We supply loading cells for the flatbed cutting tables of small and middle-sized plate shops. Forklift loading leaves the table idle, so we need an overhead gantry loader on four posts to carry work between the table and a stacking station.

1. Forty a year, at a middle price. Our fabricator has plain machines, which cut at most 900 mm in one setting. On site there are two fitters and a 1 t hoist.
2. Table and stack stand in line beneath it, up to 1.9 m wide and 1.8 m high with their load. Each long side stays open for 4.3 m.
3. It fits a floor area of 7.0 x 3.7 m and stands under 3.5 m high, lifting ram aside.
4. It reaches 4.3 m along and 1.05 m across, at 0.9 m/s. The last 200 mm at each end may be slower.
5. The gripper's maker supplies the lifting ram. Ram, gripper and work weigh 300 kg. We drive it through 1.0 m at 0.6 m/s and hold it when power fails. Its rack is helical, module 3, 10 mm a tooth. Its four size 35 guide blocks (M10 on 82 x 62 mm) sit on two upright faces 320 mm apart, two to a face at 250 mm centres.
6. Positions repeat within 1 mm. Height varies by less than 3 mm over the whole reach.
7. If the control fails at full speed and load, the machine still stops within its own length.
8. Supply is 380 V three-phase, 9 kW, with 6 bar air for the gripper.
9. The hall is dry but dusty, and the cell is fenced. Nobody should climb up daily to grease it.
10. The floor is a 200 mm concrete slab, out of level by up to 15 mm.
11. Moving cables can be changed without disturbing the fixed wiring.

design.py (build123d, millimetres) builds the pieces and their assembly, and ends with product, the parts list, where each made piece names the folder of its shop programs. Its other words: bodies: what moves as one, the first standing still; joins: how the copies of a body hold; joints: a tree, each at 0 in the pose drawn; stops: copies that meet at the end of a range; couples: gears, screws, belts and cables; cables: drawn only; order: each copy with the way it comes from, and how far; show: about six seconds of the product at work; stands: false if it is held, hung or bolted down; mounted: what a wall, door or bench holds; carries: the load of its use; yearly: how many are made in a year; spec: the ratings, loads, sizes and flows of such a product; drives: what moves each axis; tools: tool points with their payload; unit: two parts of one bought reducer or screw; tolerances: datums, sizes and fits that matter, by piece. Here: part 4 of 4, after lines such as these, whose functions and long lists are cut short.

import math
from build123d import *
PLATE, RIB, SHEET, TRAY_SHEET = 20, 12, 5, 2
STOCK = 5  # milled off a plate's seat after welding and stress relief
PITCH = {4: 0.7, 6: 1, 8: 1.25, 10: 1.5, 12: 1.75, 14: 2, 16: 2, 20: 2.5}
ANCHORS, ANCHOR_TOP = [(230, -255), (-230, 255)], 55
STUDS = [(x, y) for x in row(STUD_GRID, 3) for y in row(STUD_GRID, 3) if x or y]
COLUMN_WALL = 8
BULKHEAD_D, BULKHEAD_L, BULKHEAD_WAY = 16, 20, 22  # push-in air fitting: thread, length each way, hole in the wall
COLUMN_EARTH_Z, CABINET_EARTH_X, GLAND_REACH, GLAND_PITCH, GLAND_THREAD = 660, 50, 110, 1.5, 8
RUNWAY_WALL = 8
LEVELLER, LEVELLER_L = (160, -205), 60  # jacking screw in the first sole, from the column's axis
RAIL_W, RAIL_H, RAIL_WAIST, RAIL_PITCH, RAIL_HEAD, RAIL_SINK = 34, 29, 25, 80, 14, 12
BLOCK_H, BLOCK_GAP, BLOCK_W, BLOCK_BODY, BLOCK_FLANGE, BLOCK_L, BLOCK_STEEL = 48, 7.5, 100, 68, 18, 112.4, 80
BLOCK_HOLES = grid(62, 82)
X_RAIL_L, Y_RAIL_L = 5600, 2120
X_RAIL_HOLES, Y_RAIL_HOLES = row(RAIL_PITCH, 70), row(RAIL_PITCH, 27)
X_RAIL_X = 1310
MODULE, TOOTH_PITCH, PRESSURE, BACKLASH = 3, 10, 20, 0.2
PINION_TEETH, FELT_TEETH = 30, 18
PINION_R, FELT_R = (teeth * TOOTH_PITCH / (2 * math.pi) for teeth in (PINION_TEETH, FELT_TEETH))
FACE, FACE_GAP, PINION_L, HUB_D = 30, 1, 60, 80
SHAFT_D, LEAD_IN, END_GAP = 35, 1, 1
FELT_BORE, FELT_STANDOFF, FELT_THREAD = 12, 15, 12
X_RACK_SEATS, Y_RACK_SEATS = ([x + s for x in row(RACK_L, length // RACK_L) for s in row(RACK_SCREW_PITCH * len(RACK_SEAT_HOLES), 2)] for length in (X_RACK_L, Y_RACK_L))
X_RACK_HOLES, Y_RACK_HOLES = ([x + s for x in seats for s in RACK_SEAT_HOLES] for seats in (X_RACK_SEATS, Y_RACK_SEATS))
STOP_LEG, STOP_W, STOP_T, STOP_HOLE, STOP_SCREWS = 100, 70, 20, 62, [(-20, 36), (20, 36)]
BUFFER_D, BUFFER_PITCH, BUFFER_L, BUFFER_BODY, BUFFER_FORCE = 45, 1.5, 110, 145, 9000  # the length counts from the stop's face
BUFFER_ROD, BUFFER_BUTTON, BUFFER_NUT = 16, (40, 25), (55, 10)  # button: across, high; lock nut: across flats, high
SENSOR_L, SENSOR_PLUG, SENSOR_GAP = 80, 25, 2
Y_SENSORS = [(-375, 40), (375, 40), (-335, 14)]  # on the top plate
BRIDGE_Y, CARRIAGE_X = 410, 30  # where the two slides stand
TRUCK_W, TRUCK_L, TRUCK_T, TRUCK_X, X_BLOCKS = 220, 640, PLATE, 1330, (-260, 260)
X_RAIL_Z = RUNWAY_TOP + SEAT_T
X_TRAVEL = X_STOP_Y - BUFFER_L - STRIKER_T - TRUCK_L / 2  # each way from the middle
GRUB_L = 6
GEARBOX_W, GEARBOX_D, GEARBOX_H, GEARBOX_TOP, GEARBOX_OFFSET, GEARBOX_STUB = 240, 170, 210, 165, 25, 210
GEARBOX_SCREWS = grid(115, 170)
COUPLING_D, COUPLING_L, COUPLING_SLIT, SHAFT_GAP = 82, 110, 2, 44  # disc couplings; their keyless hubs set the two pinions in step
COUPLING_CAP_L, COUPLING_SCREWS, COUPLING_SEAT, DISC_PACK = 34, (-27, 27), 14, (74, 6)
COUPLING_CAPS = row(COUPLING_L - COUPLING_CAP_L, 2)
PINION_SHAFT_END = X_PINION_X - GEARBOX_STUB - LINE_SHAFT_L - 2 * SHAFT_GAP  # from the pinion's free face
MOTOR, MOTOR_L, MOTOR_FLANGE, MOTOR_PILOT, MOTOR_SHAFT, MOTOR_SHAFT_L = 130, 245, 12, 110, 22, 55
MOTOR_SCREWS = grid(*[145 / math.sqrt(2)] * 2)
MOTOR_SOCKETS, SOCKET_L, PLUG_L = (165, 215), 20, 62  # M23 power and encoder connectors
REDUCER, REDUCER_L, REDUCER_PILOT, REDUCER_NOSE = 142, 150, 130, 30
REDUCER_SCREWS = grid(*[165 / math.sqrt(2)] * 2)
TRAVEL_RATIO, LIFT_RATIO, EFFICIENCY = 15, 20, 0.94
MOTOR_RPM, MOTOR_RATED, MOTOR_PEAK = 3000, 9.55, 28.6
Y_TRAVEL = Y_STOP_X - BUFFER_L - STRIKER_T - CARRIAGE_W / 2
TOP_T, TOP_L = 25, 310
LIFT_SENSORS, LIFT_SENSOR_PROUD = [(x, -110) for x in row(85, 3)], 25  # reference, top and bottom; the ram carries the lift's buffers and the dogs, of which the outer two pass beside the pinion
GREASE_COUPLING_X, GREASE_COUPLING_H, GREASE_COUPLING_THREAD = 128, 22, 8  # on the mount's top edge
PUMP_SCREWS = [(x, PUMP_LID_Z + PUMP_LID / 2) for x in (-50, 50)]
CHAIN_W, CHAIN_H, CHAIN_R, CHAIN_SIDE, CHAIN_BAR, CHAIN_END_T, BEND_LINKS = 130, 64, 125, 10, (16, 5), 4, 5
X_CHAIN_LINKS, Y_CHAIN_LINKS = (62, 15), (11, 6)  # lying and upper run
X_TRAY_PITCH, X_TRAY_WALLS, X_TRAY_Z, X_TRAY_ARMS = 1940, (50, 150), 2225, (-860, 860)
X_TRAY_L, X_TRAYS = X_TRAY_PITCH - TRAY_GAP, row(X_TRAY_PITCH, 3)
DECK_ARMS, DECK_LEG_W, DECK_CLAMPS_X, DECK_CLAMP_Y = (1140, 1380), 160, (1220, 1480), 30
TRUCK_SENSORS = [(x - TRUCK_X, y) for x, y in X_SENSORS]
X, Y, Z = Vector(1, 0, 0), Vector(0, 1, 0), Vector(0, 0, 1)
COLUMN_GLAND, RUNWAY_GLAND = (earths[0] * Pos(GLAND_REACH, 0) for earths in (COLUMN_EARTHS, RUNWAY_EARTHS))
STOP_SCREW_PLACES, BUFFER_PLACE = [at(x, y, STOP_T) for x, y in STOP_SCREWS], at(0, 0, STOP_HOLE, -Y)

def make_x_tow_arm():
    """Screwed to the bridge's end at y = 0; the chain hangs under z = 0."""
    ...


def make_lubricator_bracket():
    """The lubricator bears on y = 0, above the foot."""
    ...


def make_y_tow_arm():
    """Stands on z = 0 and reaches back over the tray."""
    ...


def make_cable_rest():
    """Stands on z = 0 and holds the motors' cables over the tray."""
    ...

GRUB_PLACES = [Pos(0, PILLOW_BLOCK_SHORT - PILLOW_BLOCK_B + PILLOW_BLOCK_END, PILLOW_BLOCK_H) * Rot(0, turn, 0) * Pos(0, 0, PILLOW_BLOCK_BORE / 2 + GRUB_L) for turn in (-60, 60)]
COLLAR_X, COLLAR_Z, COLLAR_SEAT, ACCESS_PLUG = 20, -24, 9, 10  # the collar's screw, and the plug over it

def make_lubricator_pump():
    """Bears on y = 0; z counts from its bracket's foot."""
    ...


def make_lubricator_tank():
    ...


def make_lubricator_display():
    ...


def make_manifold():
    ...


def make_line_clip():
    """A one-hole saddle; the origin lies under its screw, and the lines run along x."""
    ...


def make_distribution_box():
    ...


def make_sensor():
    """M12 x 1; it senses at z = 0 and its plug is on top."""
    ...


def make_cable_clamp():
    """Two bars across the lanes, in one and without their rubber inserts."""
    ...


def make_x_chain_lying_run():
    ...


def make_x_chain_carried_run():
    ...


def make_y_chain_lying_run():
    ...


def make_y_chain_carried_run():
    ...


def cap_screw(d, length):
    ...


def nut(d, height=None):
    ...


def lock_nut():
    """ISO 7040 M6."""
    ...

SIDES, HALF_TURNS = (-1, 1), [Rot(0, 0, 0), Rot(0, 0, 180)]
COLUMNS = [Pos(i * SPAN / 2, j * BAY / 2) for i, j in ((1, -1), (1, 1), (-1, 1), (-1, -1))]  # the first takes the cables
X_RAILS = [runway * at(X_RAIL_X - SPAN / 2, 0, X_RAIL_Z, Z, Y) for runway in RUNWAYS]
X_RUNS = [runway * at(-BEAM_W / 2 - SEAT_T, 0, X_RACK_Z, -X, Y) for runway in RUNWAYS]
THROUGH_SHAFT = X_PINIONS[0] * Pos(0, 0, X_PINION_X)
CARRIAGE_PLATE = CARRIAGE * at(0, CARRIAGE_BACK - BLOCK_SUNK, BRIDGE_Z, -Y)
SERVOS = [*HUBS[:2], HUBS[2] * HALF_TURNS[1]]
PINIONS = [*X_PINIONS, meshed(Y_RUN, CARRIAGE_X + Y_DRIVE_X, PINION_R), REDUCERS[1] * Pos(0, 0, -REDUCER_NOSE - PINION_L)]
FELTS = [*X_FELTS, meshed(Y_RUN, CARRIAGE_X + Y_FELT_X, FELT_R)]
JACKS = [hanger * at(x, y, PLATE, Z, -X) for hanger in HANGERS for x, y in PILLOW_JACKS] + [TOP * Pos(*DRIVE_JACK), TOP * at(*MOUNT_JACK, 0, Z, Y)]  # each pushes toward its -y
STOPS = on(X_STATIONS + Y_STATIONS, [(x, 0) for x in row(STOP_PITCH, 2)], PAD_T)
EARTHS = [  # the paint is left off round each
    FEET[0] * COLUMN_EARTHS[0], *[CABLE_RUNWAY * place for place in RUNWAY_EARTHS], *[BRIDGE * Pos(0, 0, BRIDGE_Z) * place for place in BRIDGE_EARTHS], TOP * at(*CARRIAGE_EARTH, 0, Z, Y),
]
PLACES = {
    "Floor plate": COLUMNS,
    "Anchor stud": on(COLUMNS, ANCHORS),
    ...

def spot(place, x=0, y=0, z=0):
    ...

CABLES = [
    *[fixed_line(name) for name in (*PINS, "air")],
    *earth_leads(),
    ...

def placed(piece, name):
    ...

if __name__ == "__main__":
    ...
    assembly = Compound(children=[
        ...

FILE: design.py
        *placed(make_lubricator_bracket(), "Lubricator bracket"),  # Lubricator bracket
        *placed(make_lubricator_pump(), "Lubricator pump"),  # Lubricator pump
        *placed(make_lubricator_tank(), "Lubricator tank"),  # Lubricator tank
        *placed(make_lubricator_display(), "Lubricator display"),  # Lubricator display
        *placed(cap_screw(8, 16), "Lubricator screw, thread lock"),  # Lubricator screw, thread lock
        *placed(make_x_tow_arm(), "X tow arm"),  # X tow arm
        *placed(make_y_tow_arm(), "Y tow arm"),  # Y tow arm
        *placed(make_cable_rest(), "Cable rest"),  # Cable rest
        *placed(make_cable_clamp(), "Cable clamp"),  # Cable clamp
        *placed(cap_screw(6, 40), "Cable clamp screw"),  # Cable clamp screw
        *placed(lock_nut(), "Cable clamp nut"),  # Cable clamp nut
        *placed(cap_screw(8, 16), "Bracket screw, thread lock"),  # Bracket screw, thread lock
        *placed(make_manifold(), "Manifold"),  # Manifold
        *placed(make_distribution_box(), "Distribution box"),  # Distribution box
        *placed(cap_screw(6, 30), "Box screw"),  # Box screw
        *placed(make_line_clip(), "Line clip"),  # Line clip
        *placed(cap_screw(6, 10), "Line clip screw, thread lock"),  # Line clip screw, thread lock
        *placed(make_sensor(), "Proximity sensor"),  # Proximity sensor
        *placed(nut(12, 6), "Sensor nut"),  # Sensor nut
        *placed(make_x_chain_lying_run(), "X chain lying run"),  # X chain lying run
        *placed(make_x_chain_carried_run(), "X chain carried run"),  # X chain carried run
        *placed(make_y_chain_lying_run(), "Y chain lying run"),  # Y chain lying run
        *placed(make_y_chain_carried_run(), "Y chain carried run"),  # Y chain carried run
        *placed(cap_screw(6, 20), "Chain screw"),  # Chain screw
        *placed(lock_nut(), "Chain nut"),  # Chain nut
    ])


# ---------------------------------------------------------------- product

WHITE, YELLOW, DARK, BLACKENED = "#ebe7e0 paint", "#f2ac16 paint", "#2b2624 paint", "blackened steel"


def copies(name, first=0, last=None, step=1):
    return [f"{name}-{k + 1}" for k in range(len(PLACES[name]))][first:last:step]


def every(*names):
    return [copy for name in names for copy in copies(name)]


def share(name, k, parts):
    """The k-th of so many equal shares of a piece's copies."""
    each = len(PLACES[name]) // parts
    return copies(name, k * each, (k + 1) * each)


def made(finish, *names, material="mild steel S235"):
    return {name: {"folder": name.lower().replace(" ", "_"), "material": material, "finish": finish} for name in names}


def white_and_yellow(shape):
    """One shape on the runways and on the bridge."""
    return {f"{axis} {shape}": made(finish, shape)[shape] for axis, finish in (("X", WHITE), ("Y", YELLOW))}


def standard(size, *names, finish=BLACKENED):
    return {name: {"bought": size, "finish": finish} for name in names}


def unit(sold_as, material, finish, grams, threads=()):
    return {"bought": sold_as, "material": material, "finish": finish, "grams": grams, **({"threads": list(threads)} if threads else {})}


def thread(d, start, way, length, male=False, pitch=None):
    return {"male": male, "d": d, "pitch": pitch or PITCH[d], "from": list(start), "to": list(Vector(start) + way * length)}


def pairs(kind, some, others):
    """Joins each of some to its share of the others."""
    count = max(len(some), len(others))
    return [[some[k * len(some) // count], others[k * len(others) // count], kind] for k in range(count)]


def place_of(copy):
    name, _, number = copy.rpartition("-")
    return PLACES[name][int(number) - 1]


def way_of(copy, axis):
    place = place_of(copy)
    return [round(v, 5) + 0 for v in spot(place, *axis) - spot(place)]


def put(names, way=Z, travel=100):
    return [{"put": list(names), "from": list(way), "travel": travel}]


def fit(names, travel=100, axis=Z):
    """Each copy comes along an axis of its own; those that come the same way share a step."""
    ways = {}
    for copy in names:
        ways.setdefault(tuple(way_of(copy, axis)), []).append(copy)
    return [step for way, alike in ways.items() for step in put(alike, way, travel)]


def group(name, *steps):
    return [{"group": name, "steps": [step for some in steps for step in some]}]


X_RAIL_SET = "profile rail 35, 5600 long, with two flanged blocks, 49.5 kN"
Y_RAIL_SET = f"profile rail 35, {Y_RAIL_L} long, with two flanged blocks, 49.5 kN"
RACK_SET = "helical rack module 3, right-hand, 29 x 29 x 970, quality 6, induction hardened and ground"
SERVO = "AC servo motor 3 kW, 380 V, 9.55 N m, 3000 rpm, 130 flange, with 20 N m holding brake 24 V, PTC thermal protector and multi-turn absolute encoder"
GEARBOX_SET = "right-angle planetary gearbox 15:1, hypoid output, through shaft 35, 450 N m"
Y_REDUCER, LIFT_REDUCER = (f"planetary reducer {ratio}:1, 142 frame, 5 arcmin, shaft 35, 500 N m" for ratio in (TRAVEL_RATIO, LIFT_RATIO))
PILLOW_BLOCK = "pillow block bearing, size 207, shaft 35, locked by two grub screws, 25.7 kN"
COUPLING = "single disc coupling 35 x 82 x 110, split keyless clamp hubs, 400 N m, 1 degree"
PINION_SET = "helical pinion module 3, 30 teeth, left-hand, case-hardened and ground, quality 6, with keyless clamping set 35 x 60, 850 N m"
CONNECTOR = "heavy-duty connector size 16B with keyed modular insert, 690 V 40 A"
FELT_SET = "felt lubricating pinion module 3, 18 teeth, left-hand, on its axle M10"
BUFFER_SET = "hydraulic shock absorber M45 x 1.5, stroke 75, self-compensating, 1000 J, with lock nut"
LUBRICATOR = "electric grease lubricator 3 l, 24 V 35 W, with timer, gauge, relief valve, pressure switch and level switch"
X_CHAIN_SET, Y_CHAIN_SET = (f"energy chain 110 x 50 inside, bend radius 125, {sum(runs) + BEND_LINKS} links, two separators, cable clamps at both ends" for runs in (X_CHAIN_LINKS, Y_CHAIN_LINKS))
RING_TERMINAL = "crimp ring terminal M8, yellow, 4-6 mm2"
BLOCK_THREADS = [thread(10, (x, y, BLOCK_H), -Z, BLOCK_FLANGE) for x, y in BLOCK_HOLES]
REDUCER_THREADS = [thread(10, (x, y, 0), Z, 20) for x, y in REDUCER_SCREWS] + [thread(8, (x, y, REDUCER_L), -Z, 18) for x, y in MOTOR_SCREWS]
GEARBOX_THREADS = [thread(16, (x, -GEARBOX_D / 2, z), Y, 30) for x, z in GEARBOX_SCREWS] + [thread(8, (x, y + GEARBOX_OFFSET, GEARBOX_TOP), -Z, 18) for x, y in MOTOR_SCREWS]
REDUCER_THREADS += [thread(16, (COLLAR_X, REDUCER / 2, REDUCER_L + COLLAR_Z), -Y, 2 * ACCESS_PLUG)]
GEARBOX_THREADS += [thread(16, (COLLAR_X, GEARBOX_OFFSET + MOTOR / 2, GEARBOX_TOP + COLLAR_Z), -Y, 2 * ACCESS_PLUG)]
COLLAR_THREADS = [thread(8, (COLLAR_X, -COUPLING_SLIT / 2, COLLAR_Z), -Y, 20)]

PIECES = {
    **made(DARK, "Floor plate", "Lubricator bracket"),
    **made(WHITE, "Foot", "Cable column tube", "Column tube", "Cap", "Tall gusset", "Short gusset", "Cable runway tube", "Runway tube", "Tapped sole", "End plate", "Sole gusset", "Lifting sleeve"),
    "Sole": made(WHITE, "Cap")["Cap"],
    **made(WHITE, "X rail seat", "Tray arm", "Tie tube", "Tie plate", "Tie rib", "Tie cap", "Connector plate", "Hand hole cover"),
    **white_and_yellow("rack seat"),
    **white_and_yellow("stop pad"),
    **made(WHITE, "X tray", material="steel DC01"),
    **made(YELLOW, "Y tray", material="steel DC01"),
    **made(YELLOW, "Bridge tube", "Bridge cap", "Truck", "Floating truck", "Truck gusset", "Y rail seat", "Rack guard", "Stop cleat", "Bearing hanger", "Gearbox hanger", "Hanger gusset"),
    **made(YELLOW, "Felt arm", "Top plate", "Shelf", "X tow arm", "Y tow arm", "Cable deck", "Cable rest", "Striker"),
    **made("#e4d88a zinc steel", "Carriage plate"),
    **made(BLACKENED, "Stop angle", material="structural steel S355"),
    **made(BLACKENED, "Dog", "Zone dog", "Drive plate", "Jack block", "Cheek foot", "Cheek web", "Cheek rib", "Lift mount foot", "Lift mount plate", "Lift mount rib"),
    **made(BLACKENED, "Pinion shaft", "Line shaft", material="steel C45"),
    "Anchor stud": unit("chemical anchor stud M16 x 190", "steel", "#c9a24a zinc steel", 87, [thread(16, (0, 0, 0), Z, ANCHOR_TOP, True)]),  # only the part above the floor is drawn and weighed
    **standard("ISO7089 M16", "Anchor washer", finish="#c9a24a zinc steel"),
    **standard("ISO4032 M16", "Anchor nut", finish="#c9a24a zinc steel"),
    **standard("ROD M20x140", "Levelling stud"),
    **standard("ISO4032 M20", "Levelling nut", "Foot nut"),
    **standard("ISO4035 M20", "Stud lock nut"),
    **standard("ISO4017 M16x90", "Cap bolt"),
    **standard("ISO7089 M16", "Cap bolt washer", "Cap nut washer", "Tie washer"),
    **standard("ISO4032 M16", "Cap nut", "Levelling screw nut"),
    **standard("ISO4032 M10", "Jack nut"),

    **standard("ISO7040 M6", "Chain nut", "Cable clamp nut", finish="zinc steel"),
    **standard("ISO4035 M12x1", "Sensor nut", finish="nickel"),
    **standard("ISO7089 M10", "Drive plate washer"),
    **standard("ISO7089 M12", "Stop washer", "Lift mount washer"),
    **standard("ISO7089 M14", "Pillow block washer"),
    **standard("ISO2338 10x40", "Dowel", finish="ground steel"),
    **standard("ISO2338 8x40", "Rack pin", finish="ground steel"),
    **standard("ISO4762 M4x8", "Connector screw"),
    **standard("ISO4762 M6x10", "Line clip screw, thread lock"),
    **standard("ISO4762 M6x12", "Connector plate screw", "Cover screw", "Dog screw"),
    **standard("ISO4762 M8x12", "Earth screw", finish="zinc steel"),
    **standard("ISO7089 M8", "Earth washer", finish="zinc steel"),
    **standard("DIN137 M8", "Earth spring washer", finish="zinc steel"),
    **standard("GLAND M12", "Earth gland", finish="grey plastic"),
    **standard("ISO4762 M6x16", "Tray screw", finish="zinc steel"),
    **standard("ISO4762 M6x20", "Chain screw"),
    **standard("ISO4762 M6x30", "Box screw"),
    **standard("ISO4762 M6x40", "Cable clamp screw"),
    **standard("ISO4762 M8x16", "Lubricator screw, thread lock", "Bracket screw, thread lock"),
    **standard("ISO4762 M8x20", "Felt arm screw", "Collar screw"),
    **standard("ISO4026 M8x6", "Grub screw"),
    **standard("ISO4026 M10x45", "Jack set screw"),
    **standard("ISO4026 M16x10", "Access plug"),
    **standard("ISO4762 M8x25", "Rail screw", "Servo screw", "Shelf screw"),
    **standard("ISO4762 M8x30", "Rack screw", "Striker screw"),
    **standard("ISO4762 M8x35", "Jack block screw"),
    **standard("ISO4762 M10x25", "Reducer screw", "Carriage screw"),
    **standard("ISO4762 M10x30", "Coupling screw"),
    **standard("ISO4762 M10x35", "Truck screw"),
    **standard("ISO4762 M10x45", "Top plate screw", "Drive plate screw"),
    **standard("ISO4017 M10x60", "Jack screw"),
    **standard("ISO4762 M16x60", "Levelling screw"),
    **standard("ISO4762 M12x35", "Stop screw"),
    **standard("ISO4762 M12x40", "Cheek screw"),
    **standard("ISO4762 M12x45", "Lift mount screw"),
    **standard("ISO4762 M14x40", "Pillow block screw"),
    **standard("ISO4762 M16x40", "Tie screw"),
    **standard("ISO4762 M16x45", "Gearbox screw"),
    "Serrated washer": unit("serrated lock washer DIN6798 A 6.4", "spring steel", "zinc steel", 0.3),
    "Rail cap": unit("brass cap for profile rail 35", "brass", "brass", 4.5),
    "X rail": unit(X_RAIL_SET, "bearing steel", "ground steel", 35300),
    "X block": unit(X_RAIL_SET, "bearing steel", "ground steel", 1560, BLOCK_THREADS),
    "Y rail": unit(Y_RAIL_SET, "bearing steel", "ground steel", 13350),
    "Y block": unit(Y_RAIL_SET, "bearing steel", "ground steel", 1560, BLOCK_THREADS),
    "X rack": unit(f"{RACK_SET}, six lengths", "steel C45", BLACKENED, 33000),
    "Y rack": unit(f"{RACK_SET}, two lengths", "steel C45", BLACKENED, 11000),
    "Pinion": unit(PINION_SET, "case-hardening steel 16MnCr5", "ground steel", 1630),
    "Pinion clamping set": unit(PINION_SET, "steel", BLACKENED, 650),
    "Buffer": unit(BUFFER_SET, "steel", BLACKENED, 1600, [thread(BUFFER_D, (0, 0, BUFFER_NUT[1]), -Z, BUFFER_BODY, True, BUFFER_PITCH)]),
    "Buffer nut": unit(BUFFER_SET, "steel", BLACKENED, 80, [thread(BUFFER_D, (0, 0, 0), Z, BUFFER_NUT[1], pitch=BUFFER_PITCH)]),
    "Gearbox housing": unit(GEARBOX_SET, "aluminium", "black paint", 19000, GEARBOX_THREADS),
    "Gearbox input": unit(GEARBOX_SET, "steel", "bright steel", 3500, COLLAR_THREADS),
    "Gearbox output": unit(GEARBOX_SET, "steel", "bright steel", 7700),
    "Y reducer housing": unit(Y_REDUCER, "steel", "bright steel", 11500, REDUCER_THREADS),
    "Y reducer input": unit(Y_REDUCER, "steel", "bright steel", 950, COLLAR_THREADS),
    "Y reducer output": unit(Y_REDUCER, "steel", "bright steel", 3300),
    "Lift reducer housing": unit(LIFT_REDUCER, "steel", "bright steel", 11500, REDUCER_THREADS),
    "Lift reducer input": unit(LIFT_REDUCER, "steel", "bright steel", 950, COLLAR_THREADS),
    "Lift reducer output": unit(LIFT_REDUCER, "steel", "bright steel", 3300),
    "Servo case": unit(SERVO, "aluminium", "black paint", 9500, [thread(23, (MOTOR / 2 + SOCKET_L, 0, z), -X, 12, True, 1) for z in MOTOR_SOCKETS]),
    "Servo rotor": unit(SERVO, "steel", "bright steel", 3800),
    "Motor plug": unit("keyed circular plug M23, 30 A, with coupling nut", "zinc", "nickel", 130, [thread(23, (0, 0, 0), Z, 12, pitch=1)]),
    "Pillow block housing": unit(PILLOW_BLOCK, "cast iron", "green paint", 1120),
    "Pillow block outer ring": unit(PILLOW_BLOCK, "bearing steel 100Cr6 with rubber seals", "bright steel", 264),
    "Pillow block inner ring": unit(PILLOW_BLOCK, "bearing steel 100Cr6", "bright steel", 216, [thread(8, spot(place), spot(place, z=-1) - spot(place), GRUB_L) for place in GRUB_PLACES]),
    "Coupling cap": unit(COUPLING, "steel C45", BLACKENED, 480),
    "Coupling base": unit(COUPLING, "steel C45", BLACKENED, 2400, [thread(10, (-COUPLING_SLIT / 2, y, z), -X, 20) for y in COUPLING_SCREWS for z in COUPLING_CAPS]),
    "Felt pinion": unit(FELT_SET, "felt", "#b9a98c felt", 35),
    "Felt axle": unit(FELT_SET, "steel", "zinc steel", 70, [thread(10, (0, 0, FACE + FELT_STANDOFF), Z, FELT_THREAD, True)]),
    "Lubricator pump": unit(LUBRICATOR, "aluminium", "#f0b428 paint", 3200, [thread(8, (x, 0, z), -Y, 16) for x, z in PUMP_SCREWS]),
    "Lubricator tank": unit(LUBRICATOR, "PC", "#e6d8d0 plastic", 3100),  # weighed full

    "Lubricator display": unit(LUBRICATOR, "glass", "#55525a plastic", 40),
    "Manifold": unit("single-line piston distributor for grease, one inlet and six ports for 4 mm line", "aluminium", "aluminium", 220),
    "Line clip": unit("one-hole fixing clip for three 4 mm lubrication lines", "steel", "zinc steel", 2.8),
    "Grease coupling": unit("self-sealing grease coupling for 4 mm line, stud M8", "brass", "brass", 20, [thread(8, (0, 0, 0), -Z, GREASE_COUPLING_THREAD, True)]),
    "Air coupling": unit("self-sealing air coupling for 10 mm hose, stud M12, 10 bar", "brass", "nickel", 110, [thread(12, (0, 0, 0), -Z, 10, True)]),
    "Air bulkhead": unit("push-in bulkhead union for 10 mm hose, M16 x 1.5, 10 bar", "brass", "nickel", 45, [thread(BULKHEAD_D, (0, 0, 0), -Z, BULKHEAD_L, True, GLAND_PITCH)]),
    "Cable clamp": unit("strain relief clamp for cables side by side, 110 wide", "PA6", "black plastic", 50),
    "Distribution box": unit("passive distribution box, 8 x M12, 24 V 4 A, with plugs", "PA6", "dark grey plastic", 280),
    "Proximity sensor": unit("inductive proximity sensor M12 x 1, 4 mm, 24 V, PNP, with plug", "brass", "nickel", 45, [thread(12, (0, 0, 0), Z, SENSOR_L, True, 1)]),
    "Grommet": unit("rubber grommet for a 76 hole in an 8 wall", "rubber EPDM", "black rubber", 32),
    "Edge trim": unit("rubber edge trim for 2 mm sheet, 550 long", "rubber EPDM", "black rubber", 18),
    "Base connector": unit(f"{CONNECTOR}, bulkhead housing", "aluminium", "grey paint", 240),
    "Chain connector": unit(f"{CONNECTOR}, bulkhead housing and hood with cable glands", "aluminium", "grey paint", 240),
    "Chain connector hood": unit(f"{CONNECTOR}, bulkhead housing and hood with cable glands", "aluminium", "grey paint", 330),
    "Earth terminal": unit(RING_TERMINAL, "copper, tinned", "tin", 2.19),
    "Terminal sleeve": unit(RING_TERMINAL, "pvc", "yellow plastic", 0.19),
    "X chain lying run": unit(X_CHAIN_SET, "PA6-GF30", "black plastic", 160 * X_CHAIN_LINKS[0]),
    "X chain carried run": unit(X_CHAIN_SET, "PA6-GF30", "black plastic", 160 * (X_CHAIN_LINKS[1] + BEND_LINKS)),
    "Y chain lying run": unit(Y_CHAIN_SET, "PA6-GF30", "black plastic", 160 * Y_CHAIN_LINKS[0]),
    "Y chain carried run": unit(Y_CHAIN_SET, "PA6-GF30", "black plastic", 160 * (Y_CHAIN_LINKS[1] + BEND_LINKS)),
}
for name, points, d, pitch, low, high in (
    ("Floor plate", STUDS, 20, PITCH[20], 0, PLATE), ("Tapped sole", [LEVELLER], 16, PITCH[16], 0, PLATE), ("Connector plate", [(0, 0)], BULKHEAD_D, GLAND_PITCH, 0, SHEET),
    ("Truck", TRUCK_SENSORS, 12, 1, -STOCK, TRUCK_T), ("Top plate", Y_SENSORS, 12, 1, 0, TOP_T), ("Lift mount plate", LIFT_SENSORS, 12, 1, 0, PLATE),
):
    PIECES[name]["threads"] = [thread(d, (x, y, low), Z, high - low, pitch=pitch) for x, y in points]
for name, place, way, wall in (("Cable column tube", COLUMN_GLAND, -Y, COLUMN_WALL), ("Cable runway tube", RUNWAY_GLAND, -X, RUNWAY_WALL)):
    PIECES[name]["threads"] = [thread(12, spot(place), way, wall, pitch=GLAND_PITCH)]
PIECES["Stop angle"]["threads"] = [thread(BUFFER_D, spot(BUFFER_PLACE), Y, STOP_T, pitch=BUFFER_PITCH)]

COLUMN_TUBES, RUNWAY_TUBES, SOLES = every("Cable column tube", "Column tube"), every("Cable runway tube", "Runway tube"), every("Tapped sole", "Sole")
FOOT_GUSSETS, CAP_GUSSETS = copies("Short gusset", 0, 16), copies("Short gusset", 16)
X_RAIL_SCREWS, X_RACK_SCREWS, X_ARMS = len(X_RAILS) * len(X_RAIL_HOLES), len(X_RUNS) * len(X_RACK_HOLES), len(X_TRAYS) * len(X_TRAY_ARMS)
X_RACK_PINS = len(X_RUNS) * len(X_RACK_SEATS)
HANGER_PLATES, BRIDGE_TUBE, TRUCK_PLATES = every("Bearing hanger", "Gearbox hanger"), copies("Bridge tube"), every("Truck", "Floating truck")
SERVICES = ("Lubricator bracket", "Lubricator pump", "Lubricator tank", "Lubricator display", "Lubricator screw, thread lock", "Manifold", "Distribution box", "Box screw")  # alike on bridge and carriage
INPUTS = every("Gearbox input", "Y reducer input", "Lift reducer input")


def pinion_set(first, last):
    return [copy for name in ("Pinion", "Pinion clamping set") for copy in copies(name, first, last)]


def earth_set(first, last):
    return [copy for name in ("Earth washer", "Earth terminal", "Terminal sleeve", "Earth spring washer", "Earth screw") for copy in copies(name, first, last)]


# A chain's bend rolls along at half the axis's speed; here it rides with the axis
BODIES = {
    "frame": copies("Floor plate"),
    "bridge": [
        *every("Bridge tube", "Bridge cap", "Truck", "Floating truck", "Truck gusset", "Truck screw", "X block", "Y rail seat", "Y rack seat", "Rack guard", "Y stop pad", "Stop cleat", "Y rail", "Y rack"),
        *every("Y tray", "Cable deck", "X tow arm", "X chain carried run", "Y chain lying run", "Bearing hanger", "Gearbox hanger", "Hanger gusset", "Gearbox housing", "Gearbox screw", "Felt arm", "Felt arm screw"),
        *every("Pillow block housing", "Pillow block outer ring", "Pillow block washer", "Pillow block screw", "Jack set screw", "Line clip", "Line clip screw, thread lock"), "Edge trim-2", *earth_set(3, 5),
        *copies("Rail screw", X_RAIL_SCREWS), *copies("Rail cap", X_RAIL_SCREWS), *copies("Rack screw", X_RACK_SCREWS), *copies("Rack pin", X_RACK_PINS),
        *copies("Tray arm", X_ARMS), *copies("Serrated washer", 2 * X_ARMS), *copies("Tray screw", 2 * X_ARMS), *copies("Cable clamp", 0, 3), *copies("Cable clamp screw", 0, 6), *copies("Cable clamp nut", 0, 6),
        *copies("Stop angle", 8), *copies("Stop washer", 16), *copies("Stop screw", 16), *copies("Buffer", 8), *copies("Buffer nut", 8), *copies("Striker", 0, 4), *copies("Striker screw", 0, 8),
        *copies("Dog", 2), *copies("Zone dog", 2), *copies("Dog screw", 8), *copies("Proximity sensor", 0, 3), *copies("Sensor nut", 0, 3), *copies("Jack block", 0, 4), *copies("Jack block screw", 0, 8), *copies("Jack nut", 0, 4),
        *copies("Felt axle", 0, 2), "Servo case-1", "Access plug-1", *copies("Servo screw", 0, 4), *copies("Motor plug", 0, 2), *copies("Chain screw", 2, 6), *copies("Chain nut", 2, 6),
        *copies("Bracket screw, thread lock", 0, 4), *[copy for name in SERVICES for copy in share(name, 0, 2)],
    ],
    "carriage": [
        *every("Carriage plate", "Carriage screw", "Y block", "Top plate", "Top plate screw", "Dowel", "Drive plate", "Drive plate washer", "Drive plate screw", "Jack screw"),
        *every("Cheek foot", "Cheek web", "Cheek rib", "Cheek screw", "Lift mount foot", "Lift mount plate", "Lift mount rib", "Lift mount washer", "Lift mount screw", "Grease coupling", "Air coupling"),
        *every("Shelf", "Shelf screw", "Y tow arm", "Cable rest", "Y chain carried run", "Y reducer housing", "Lift reducer housing", "Reducer screw"), *earth_set(5, 6),
        *copies("Striker", 4), *copies("Striker screw", 8), *copies("Proximity sensor", 3), *copies("Sensor nut", 3), *copies("Jack block", 4), *copies("Jack block screw", 8), *copies("Jack nut", 4),
        "Felt axle-3", *copies("Servo case", 1), *copies("Access plug", 1), *copies("Servo screw", 4), *copies("Motor plug", 2), *copies("Chain screw", 6), *copies("Chain nut", 6),
        *copies("Cable clamp", 3), *copies("Cable clamp screw", 6), *copies("Cable clamp nut", 6), *copies("Bracket screw, thread lock", 4), *[copy for name in SERVICES for copy in share(name, 1, 2)],
    ],
    "X shaft": [*every("Gearbox output", "Line shaft", "Pinion shaft", "Coupling cap", "Coupling base", "Coupling screw", "Pillow block inner ring", "Grub screw"), *pinion_set(0, 2)],
    "Y shaft": ["Y reducer output-1", *pinion_set(2, 3)],
    "lift shaft": ["Lift reducer output-1", *pinion_set(3, 4)],
    **{f"{axis} rotor": parts for axis, *parts in zip(("X", "Y", "lift"), copies("Servo rotor"), INPUTS, copies("Collar screw"))},
    **{name: [felt] for name, felt in zip(("right felt", "left felt", "Y felt"), copies("Felt pinion"))},
}

JOINS = [  # MAG welds; the straightening and stress relief of weldments before milling are not listed
    *[join for plates in (copies("Foot"), copies("Cap"), copies("Tall gusset"), FOOT_GUSSETS, CAP_GUSSETS) for join in pairs("weld", plates, COLUMN_TUBES)],
    *pairs("weld", copies("Tall gusset"), copies("Foot")), *pairs("weld", FOOT_GUSSETS, copies("Foot")), *pairs("weld", CAP_GUSSETS, copies("Cap")),
    *[join for name in ("End plate", "Sole gusset", "Lifting sleeve", "X rail seat", "X rack seat", "X stop pad") for join in pairs("weld", copies(name), RUNWAY_TUBES)],
    *pairs("weld", SOLES, RUNWAY_TUBES), *pairs("weld", copies("End plate"), SOLES), *pairs("weld", copies("Sole gusset"), SOLES),
    *pairs("weld", copies("Tray arm", 0, X_ARMS), RUNWAY_TUBES[:1]),
    *[join for name in ("Tie plate", "Tie rib", "Tie cap") for join in pairs("weld", copies(name), copies("Tie tube"))],
    *pairs("weld", copies("Tie rib"), copies("Tie plate")),
    *pairs("weld", [*every("Bridge cap", "Truck gusset", "Y rail seat", "Y rack seat", "Rack guard", "Y stop pad", "Stop cleat", "Hanger gusset"), *TRUCK_PLATES, *HANGER_PLATES, *copies("Tray arm", X_ARMS)], BRIDGE_TUBE),
    *pairs("weld", copies("Truck gusset"), TRUCK_PLATES), *pairs("weld", copies("Hanger gusset"), HANGER_PLATES),
    *pairs("weld", copies("Cheek web"), copies("Cheek foot")), *pairs("weld", copies("Cheek rib"), copies("Cheek foot")), *pairs("weld", copies("Cheek rib"), copies("Cheek web")),
    *pairs("weld", every("Lift mount plate", "Lift mount rib"), copies("Lift mount foot")), *pairs("weld", copies("Lift mount rib"), copies("Lift mount plate")),
    *pairs("press", copies("Dowel"), every("Top plate", "Carriage plate")), *pairs("press", copies("Rack pin"), every("X rack seat", "Y rack seat")),
    *pairs("press", copies("Rail cap", 0, X_RAIL_SCREWS), copies("X rail")), *pairs("press", copies("Rail cap", X_RAIL_SCREWS), copies("Y rail")),
    *pairs("clamp", copies("Pinion clamping set"), every("Pinion shaft", "Y reducer output", "Lift reducer output")),
    *pairs("clamp", copies("Coupling cap"), [shaft for k in (1, 2) for shaft in (f"Pinion shaft-{k}", f"Line shaft-{k}", f"Line shaft-{k}", "Gearbox output-1")]),
    *pairs("clamp", INPUTS, copies("Servo rotor")),  # the reducers' slit collars
]


def column_steps(k):
    return group(f"column {k + 1}", put(share("Foot", k, 4)), put([COLUMN_TUBES[k]]), put(share("Cap", k, 4)), fit(share("Tall gusset", k, 4) + FOOT_GUSSETS[4 * k:4 * k + 4] + CAP_GUSSETS[4 * k:4 * k + 4], 120, X))


def runway_steps(k):
    mine = lambda name: share(name, k, 2)
    cable_side = fit(copies("Tray arm", 0, X_ARMS), 100, X) + fit(copies("Grommet"), 40) if k == 0 else []  # the grommet goes in after painting
    return group(f"runway {k + 1}", put([RUNWAY_TUBES[k]]), fit(mine("Lifting sleeve"), 220), put(SOLES[2 * k:2 * k + 2], -Z), fit(mine("End plate")), fit(mine("Sole gusset"), 120, X), fit(mine("X rail seat") + mine("X rack seat")), fit(mine("X stop pad")), cable_side)


def tie_steps(k):
    mine = lambda name: share(name, k, 2)
    return group(f"tie {k + 1}", put(mine("Tie tube")), fit(mine("Tie plate"), 100, -Z), fit(mine("Tie rib"), 100, X), fit(mine("Tie cap")))


def pinion_steps(k):
    return put(pinion_set(k, k + 1), way_of(f"Pinion-{k + 1}", -Z), 80)


def shaft_steps(k):
    bearings = [step for n in (2 * k + 1, 2 * k + 2) for step in put([f"Pillow block {part}-{n}" for part in ("housing", "outer ring", "inner ring")], way_of(f"Pinion shaft-{k + 1}", Z), 250)]
    grubs = [{"put": [grub], "path": [[(GRUB_L + 1) * v for v in way_of(grub, Z)], [15 * v for v in way_of(f"Pillow block housing-{2 * k + 1}", -Y)]]} for grub in share("Grub screw", k, 2)]
    return group(f"pinion shaft {k + 1}", put(share("Pinion shaft", k, 2)), bearings, grubs, pinion_steps(k))


def guide_steps(axis, first, last):
    """Two rails with their blocks, pushed against their shoulders; the blocks are slid aside for the screws and caps under them."""
    blocks = copies(f"{axis} block")
    aside = {block: [3 * BLOCK_L / 2 * v for v in way_of(block, X)] for block in blocks}
    steps = [step for k in range(2) for step in put(share(f"{axis} rail", k, 2) + share(f"{axis} block", k, 2), way_of(blocks[0], Z))]
    for name in ("Rail screw", "Rail cap"):
        small = copies(name, first, last)
        covered = [copy for copy in small if any((spot(place_of(copy)) - spot(place_of(block))).length < BLOCK_L / 2 + 2 * RAIL_HEAD for block in blocks)]
        steps += [step | {"aside": aside} for step in fit(covered, 60)] + fit([copy for copy in small if copy not in covered], 45)
    return steps


def rack_steps(axis, screws, pins):
    """The lengths are pushed against their shoulders, pitched with a toothed gauge, and pinned."""
    return fit(copies(f"{axis} rack"), 50) + fit(copies("Rack screw", *screws), 45) + fit(copies("Rack pin", *pins), 45)


def from_the_side(name, rise, reach):
    """Fasteners round the columns: in from outside, then along their axis."""
    ways = {}
    for copy in copies(name):
        at_column = min((spot(place_of(copy)) - spot(column) for column in COLUMNS), key=lambda offset: offset.length)
        ways.setdefault(reach(*(round(v / 150) for v in (at_column.X, at_column.Y))), []).append(copy)
    return [{"put": alike, "path": [[0, 0, rise], [x, y, 0]]} for (x, y), alike in ways.items()]


def stop_steps(first, last):
    screws = fit(copies("Stop washer", 2 * first, 2 * last)) + fit(copies("Stop screw", 2 * first, 2 * last))
    return fit(copies("Stop angle", first, last)) + screws + fit(copies("Buffer", first, last) + copies("Buffer nut", first, last), BUFFER_BODY + 5)


def dog_steps(k):
    return put(share("Dog", k, 2) + share("Zone dog", k, 2)) + fit(share("Dog screw", k, 2), 40)


def striker_steps(first, last):
    return fit(copies("Striker", first, last), 30) + fit(copies("Striker screw", 2 * first, 2 * last), 40)


def between_gussets(names, rise):
    """Onto the trucks: in from their ends, then down."""
    return [{"put": [copy for copy in names if side * (spot(place_of(copy)).Y - BRIDGE_Y) > 0], "path": [[0, 0, rise], [0, side * TRUCK_L / 2, 0]]} for side in SIDES]


def sensor_steps(k):
    way = between_gussets if k == 0 else fit
    return way(share("Proximity sensor", k, 3), 110) + way(share("Sensor nut", k, 3), 60)


def jack_steps(k):
    block, screw = f"Jack block-{k + 1}", every("Jack set screw", "Jack screw")[k]
    tip = way_of(screw, -Z)
    return group(f"jack {k + 1}", put([screw]), put([f"Jack nut-{k + 1}"], tip, 70), put([block], tip, 50)) + put([f"@jack {k + 1}"], way_of(block, Z), 30) + fit(share("Jack block screw", k, len(JACKS)), 50)


def panel_steps(k, *sockets):
    mine = lambda name: share(name, k, 2)
    way = way_of(mine("Connector plate")[0], Z)
    plate = group(f"connectors {k + 1}", put(mine("Connector plate")), put(every(*sockets), way), fit(mine("Connector screw"), 90), fit(mine("Air bulkhead"), 40))
    return plate + put([f"@connectors {k + 1}"], way) + fit(mine("Connector plate screw"), 30) + fit(mine("Earth gland"), 30)


def tray_screw_steps(first, last):
    return fit(copies("Serrated washer", first, last), 20) + fit(copies("Tray screw", first, last), 30)


def clamped(name, first, last):
    """A cable deck or rest with its clamps."""
    screws = fit(copies("Cable clamp screw", 2 * first, 2 * last), 45) + fit(copies("Cable clamp nut", 2 * first, 2 * last), 20)
    return group(name.lower(), put(copies(name)), put(copies("Cable clamp", first, last)), screws) + put([f"@{name.lower()}"])


def servo_steps(k, *sideways):
    """Sideways is the way in under the Y tray."""
    case = f"Servo case-{k + 1}"
    way = lambda names, rise: {"put": names, "path": [[rise * v for v in way_of(case, Z)], *sideways]}
    motor = [way([case, f"Servo rotor-{k + 1}"], MOTOR_SHAFT_L + 2), way(share("Servo screw", k, 3), MOTOR_L + 20)]
    return motor + fit(share("Collar screw", k, 3), 90) + fit(share("Access plug", k, 3), 20) + fit(share("Motor plug", k, 3), 30)


def felt(k):
    return [f"Felt axle-{k + 1}", f"Felt pinion-{k + 1}"]


def service_steps(k):
    mine = lambda name: share(name, k, 2)
    return [
        *put(mine("Lubricator bracket")), *put(copies("Bracket screw, thread lock", 4 * k, 4 * k + 2), Z, 40), *put(mine("Lubricator pump") + mine("Lubricator tank") + mine("Lubricator display"), Z, 400), *fit(mine("Lubricator screw, thread lock"), 30),
        *put(mine("Manifold") + mine("Distribution box")), *fit(mine("Box screw"), 40), *sensor_steps(k),
    ]


def earth_steps(k):
    washer_copy, ring, sleeve, spring, screw = earth_set(k, k + 1)
    return fit([washer_copy], 20) + put([ring, sleeve], way_of(ring, Z), 20) + fit([spring], 20) + fit([screw], 30)


def chain_steps(first, last):
    return fit(copies("Chain screw", first, last), 25) + fit(copies("Chain nut", first, last), 20)


ORDER = [
    # weldments: stop pads and rack guard are welded on once the seats are milled
    *[step for k in range(4) for step in column_steps(k)],
    *[step for k in range(2) for step in runway_steps(k) + tie_steps(k)],
    *group("bridge", put(BRIDGE_TUBE), fit(copies("Bridge cap")), put(TRUCK_PLATES, -Z), fit(copies("Truck gusset"), 250, X), fit(every("Y rail seat", "Y rack seat", "Stop cleat")), fit(copies("Y stop pad")), put(copies("Rack guard")),
           put(copies("Bearing hanger"), Y), put(copies("Gearbox hanger"), -Z), put(copies("Hanger gusset"), -Z, 200), put(copies("Tray arm", X_ARMS), Y)),
    *[step for k in range(2) for step in group(f"cheek {k + 1}", put(share("Cheek foot", k, 2)), put(share("Cheek web", k, 2), -Y), put(share("Cheek rib", k, 2), -Y, 150))],
    *group("lift mount", put(copies("Lift mount foot")), put(copies("Lift mount plate")), put(copies("Lift mount rib"), Y, 150)),
    # frame
    *put(copies("Floor plate")), *put(copies("Anchor stud")), *put(copies("Anchor washer")), *put(copies("Anchor nut")), *put(copies("Levelling stud")), *put(copies("Stud lock nut"), Z, 130), *put(copies("Levelling nut")),
    *[step for k in range(4) for step in put([f"@column {k + 1}"])], *from_the_side("Foot nut", 70, lambda i, j: (150 * i, 150 * j)),
    *put(["@runway 1"]), *put(["@runway 2"]),
    *[step for name, rise in (("Cap bolt washer", -10), ("Cap bolt", -100), ("Cap nut washer", 70), ("Cap nut", 70)) for step in from_the_side(name, rise, lambda i, j: (250 * i, 0))],
    *put(["@tie 1"], -Y), *put(["@tie 2"], Y), *fit(copies("Tie washer"), 20), *fit(copies("Tie screw"), 50),
    *group("levelling screw", put(copies("Levelling screw")), put(copies("Levelling screw nut"), -Z)), *put(["@levelling screw"]),
    *panel_steps(0, "Base connector"), *panel_steps(1, "Chain connector", "Chain connector hood"), *fit(copies("Hand hole cover")), *fit(copies("Cover screw"), 30),
    *[step for k in range(3) for step in earth_steps(k)], *[step for name in ("Earth washer", "Earth spring washer", "Earth screw") for step in fit(copies(name, -1), 30)],
    *rack_steps("X", (0, X_RACK_SCREWS), (0, X_RACK_PINS)), *guide_steps("X", 0, X_RAIL_SCREWS), *stop_steps(0, 8), *dog_steps(0),
    *group("feed tray", put(["X tray-1"]), put(["Edge trim-1"], Z, 20)), *put(["@feed tray"], Z, 200), *put(copies("X tray", 1), Z, 200), *tray_screw_steps(0, 2 * X_ARMS),
    *put(every("X chain lying run", "X chain carried run"), Z, 200), *chain_steps(0, 2),
    # bridge and travel drive: the jacks set each pinion's mesh, and the couplings are clamped last, with both pinions on their driving flanks
    *put(["@bridge"], Z, 500), *between_gussets(copies("Truck screw"), 45), *striker_steps(0, 4),
    *put(every("Gearbox housing", "Gearbox input", "Gearbox output"), Y, 250), *fit(copies("Gearbox screw"), 55),
    *[step for k in range(2) for step in shaft_steps(k) + [{"put": [f"@pinion shaft {k + 1}"], "path": [[0, 0, -15], [0, 200, 0]]}]],
    *fit(copies("Pillow block washer"), 100), *fit(copies("Pillow block screw"), 130), *[step for k in range(4) for step in jack_steps(k)],
    *put(copies("Line shaft"), Y), *fit(copies("Coupling base"), 70, -X), *fit(copies("Coupling cap"), 50, X), *fit(copies("Coupling screw"), 45),
    *[step for k in range(2) for step in group(f"felt {k + 1}", put(share("Felt arm", k, 2)), put(felt(k), way_of(felt(k)[0], -Z), 30)) + put([f"@felt {k + 1}"], -Z, 60)], *fit(copies("Felt arm screw"), 30),
    # Y guides and carriage
    *rack_steps("Y", [X_RACK_SCREWS], [X_RACK_PINS]), *guide_steps("Y", X_RAIL_SCREWS, None), *stop_steps(8, len(STOPS)),
    *put(copies("Line clip")), *fit(copies("Line clip screw, thread lock"), 30), *dog_steps(1),
    *group("carriage plate", put(copies("Carriage plate")), fit(copies("Dowel", 4), 40), striker_steps(4, 6)), *put(["@carriage plate"], -Y), *fit(copies("Carriage screw"), 50),
    *group("top plate", put(copies("Top plate")), fit(copies("Dowel", 0, 4), 40), put(felt(2), -Z, 30)), {"put": ["@top plate"], "path": [[0, 30, 0], [0, 0, 150]]}, *fit(copies("Top plate screw"), 55),
    *put(["@cheek 1"], -Y), *put(["@cheek 2"], -Y), *fit(copies("Cheek screw"), 50),
    *put(["@lift mount"]), *fit(copies("Lift mount washer"), 30), *fit(copies("Lift mount screw"), 50), *jack_steps(5), *sensor_steps(2), *fit(every("Grease coupling", "Air coupling"), 30),
    *put(copies("Shelf")), *fit(copies("Shelf screw"), 40),
    *service_steps(0), *service_steps(1),
    *group("Y drive", put(every("Y reducer housing", "Y reducer input", "Y reducer output")), put(copies("Drive plate"), -Z), fit(copies("Reducer screw", 0, 4), 45), pinion_steps(2)),
    {"put": ["@Y drive"], "path": [[0, 9, 0], [0, 0, 200]]}, *fit(copies("Drive plate washer"), 30), *fit(copies("Drive plate screw"), 55),
    *jack_steps(4), *servo_steps(1), *clamped("Cable rest", 3, 4), *fit(copies("Bracket screw, thread lock", 8), 30),
    *put(every("Lift reducer housing", "Lift reducer input", "Lift reducer output"), Y, 150), *fit(copies("Reducer screw", 4), 45), *pinion_steps(3), *servo_steps(2),
    # chains
    *group("Y tray", put(copies("Y tray")), put(["Edge trim-2"], Z, 20)), *put(["@Y tray"], Y, 300), *tray_screw_steps(2 * X_ARMS, -2 * len(DECK_ARMS)),
    *put(copies("Y tow arm")), *fit(copies("Bracket screw, thread lock", 6, 8), 30),
    {"put": every("Y chain lying run", "Y chain carried run"), "path": [[0, 0, 2], [-1200, 0, 0]]}, *chain_steps(4, 8),
    *put(copies("X tow arm")), *fit(copies("Bracket screw, thread lock", 2, 4), 30), *chain_steps(2, 4), *clamped("Cable deck", 0, 3), *tray_screw_steps(-2 * len(DECK_ARMS), None),
    # earth leads; the travel motor comes last, once the bridge runs freely by hand
    *[step for k in range(3, len(EARTHS)) for step in earth_steps(k)], *servo_steps(0, [0, 250, 0]),
]


def hinge(name, parent, place, **more):
    return {"name": name, "type": "hinge", "on": parent, "moves": more.pop("moves", name), "at": list(spot(place)), "axis": list(spot(place, z=1) - spot(place)), **more}


def travel_drive(joint, k):
    gain = TRAVEL_RATIO * EFFICIENCY / PINION_R * 1000
    return {"joint": joint, "by": [f"Servo case-{k}", f"Servo rotor-{k}"], "rated": round(MOTOR_RATED * gain, -2), "peak": round(MOTOR_PEAK * gain, -2), "speed": MOTOR_RPM / 60 / TRAVEL_RATIO * PINION_TEETH * TOOTH_PITCH, "brake": True}


PINION_TURN, FELT_TURN = (360 / (teeth * TOOTH_PITCH) for teeth in (PINION_TEETH, FELT_TEETH))  # degrees a millimetre
X_RANGE, Y_RANGE = [-X_TRAVEL - BRIDGE_Y, X_TRAVEL - BRIDGE_Y], [-Y_TRAVEL - CARRIAGE_X, Y_TRAVEL - CARRIAGE_X]  # buffer to buffer; the overtravel sensors trip just before
PAYLOAD, LIFT_MESH = 300, list(spot(PINIONS[3], -PINION_R, 0, FACE / 2))  # kg of ram, gripper and work, which hang on the lift pinion's pitch point

product = {
    "name": "Four-post overhead gantry loading robot",
    "yearly": 40,
    "pieces": PIECES,
    "bodies": BODIES,
    "joins": JOINS,
    "joints": [
        {"name": "X", "type": "slide", "on": "frame", "moves": "bridge", "at": [X_RAIL_X, BRIDGE_Y, X_RAIL_Z + BLOCK_H], "axis": [0, 1, 0], "range": X_RANGE},
        {"name": "Y", "type": "slide", "on": "bridge", "moves": "carriage", "at": list(spot(CARRIAGE_PLATE)), "axis": [1, 0, 0], "range": Y_RANGE},
        hinge("lift", "carriage", PINIONS[3], moves="lift shaft", range=[-720, 720]),  # 1,200 mm of stroke; the ram is not fitted, so the pinion turns free
        hinge("X shaft", "bridge", THROUGH_SHAFT),
        hinge("Y shaft", "carriage", PINIONS[2]),
        *[hinge(f"{axis} rotor", parent, servo) for axis, parent, servo in zip(("X", "Y", "lift"), ("bridge", "carriage", "carriage"), SERVOS)],
        *[hinge(name, parent, place) for name, parent, place in zip(("right felt", "left felt", "Y felt"), ("bridge", "bridge", "carriage"), FELTS)],
    ],
    "stops": [
        {"joint": "X", "at": X_RANGE[0], "between": ["Striker-1", "Buffer-2"]},
        {"joint": "X", "at": X_RANGE[1], "between": ["Striker-2", "Buffer-3"]},
        {"joint": "Y", "at": Y_RANGE[0], "between": ["Striker-5", "Buffer-9"]},
        {"joint": "Y", "at": Y_RANGE[1], "between": ["Striker-6", "Buffer-11"]},
    ],
    "couples": [
        {"follows": "X shaft", "drive": "X", "ratio": -PINION_TURN, "between": ["Pinion-1", "X rack-1"]},
        {"follows": "Y shaft", "drive": "Y", "ratio": -PINION_TURN, "between": ["Pinion-3", "Y rack-1"]},
        {"follows": "right felt", "drive": "X", "ratio": -FELT_TURN, "between": ["Felt pinion-1", "X rack-1"]},
        {"follows": "left felt", "drive": "X", "ratio": FELT_TURN, "between": ["Felt pinion-2", "X rack-2"]},
        {"follows": "Y felt", "drive": "Y", "ratio": -FELT_TURN, "between": ["Felt pinion-3", "Y rack-1"]},
        {"follows": "X rotor", "drive": "X shaft", "ratio": TRAVEL_RATIO, "between": ["Gearbox input-1", "Gearbox output-1"], "unit": True},
        {"follows": "Y rotor", "drive": "Y shaft", "ratio": TRAVEL_RATIO, "between": ["Y reducer input-1", "Y reducer output-1"], "unit": True},
        {"follows": "lift rotor", "drive": "lift", "ratio": LIFT_RATIO, "between": ["Lift reducer input-1", "Lift reducer output-1"], "unit": True},
    ],
    "drives": [
        travel_drive("X", 1),
        travel_drive("Y", 2),
        {"joint": "lift", "by": ["Servo case-3", "Servo rotor-3"], "rated": int(MOTOR_RATED * LIFT_RATIO * EFFICIENCY), "peak": 500, "speed": MOTOR_RPM * 6 / LIFT_RATIO, "brake": True},  # the reducer limits the peak
    ],
    "tools": [{"on": "Pinion-4", "at": LIFT_MESH, "payload_kg": PAYLOAD}],
    "tolerances": {
        "Pinion shaft": {"features": [{"at": [-SHAFT_D / 2, 0, z], "size": "h6"} for z in (FACE, PINION_SHAFT_END - COUPLING_L)]},
    },
    "cables": CABLES,
    "order": ORDER,
    "show": [
        {"move": {"Y": 480}, "seconds": 0.8},
        {"move": {"lift": 600}, "seconds": 0.8},
        {"move": {"lift": 0}, "seconds": 0.8},
        {"move": {"X": -2500, "Y": -150}, "seconds": 2.8},
        {"move": {"lift": 600}, "seconds": 0.8},
    ],
    "stands": False,
    "mounted": every("Floor plate", "Anchor stud"),
    "carries": [{"on": ["Pinion-4"], "newtons": 10 * PAYLOAD}],
    "spec": {
        "grams": 2800000, "volts": 380, "watts": 9000,
        "loads": [
            {"on": "Pinion-4", "newtons": 10 * PAYLOAD, "way": [0, 0, -1], "at": LIFT_MESH},
            {"on": "Stop angle-11", "newtons": BUFFER_FORCE, "way": [1, 0, 0], "at": list(spot(STOPS[10] * BUFFER_PLACE, BUFFER_NUT[0] / 2))},  # on the face, beside the thread
        ],
    },
}
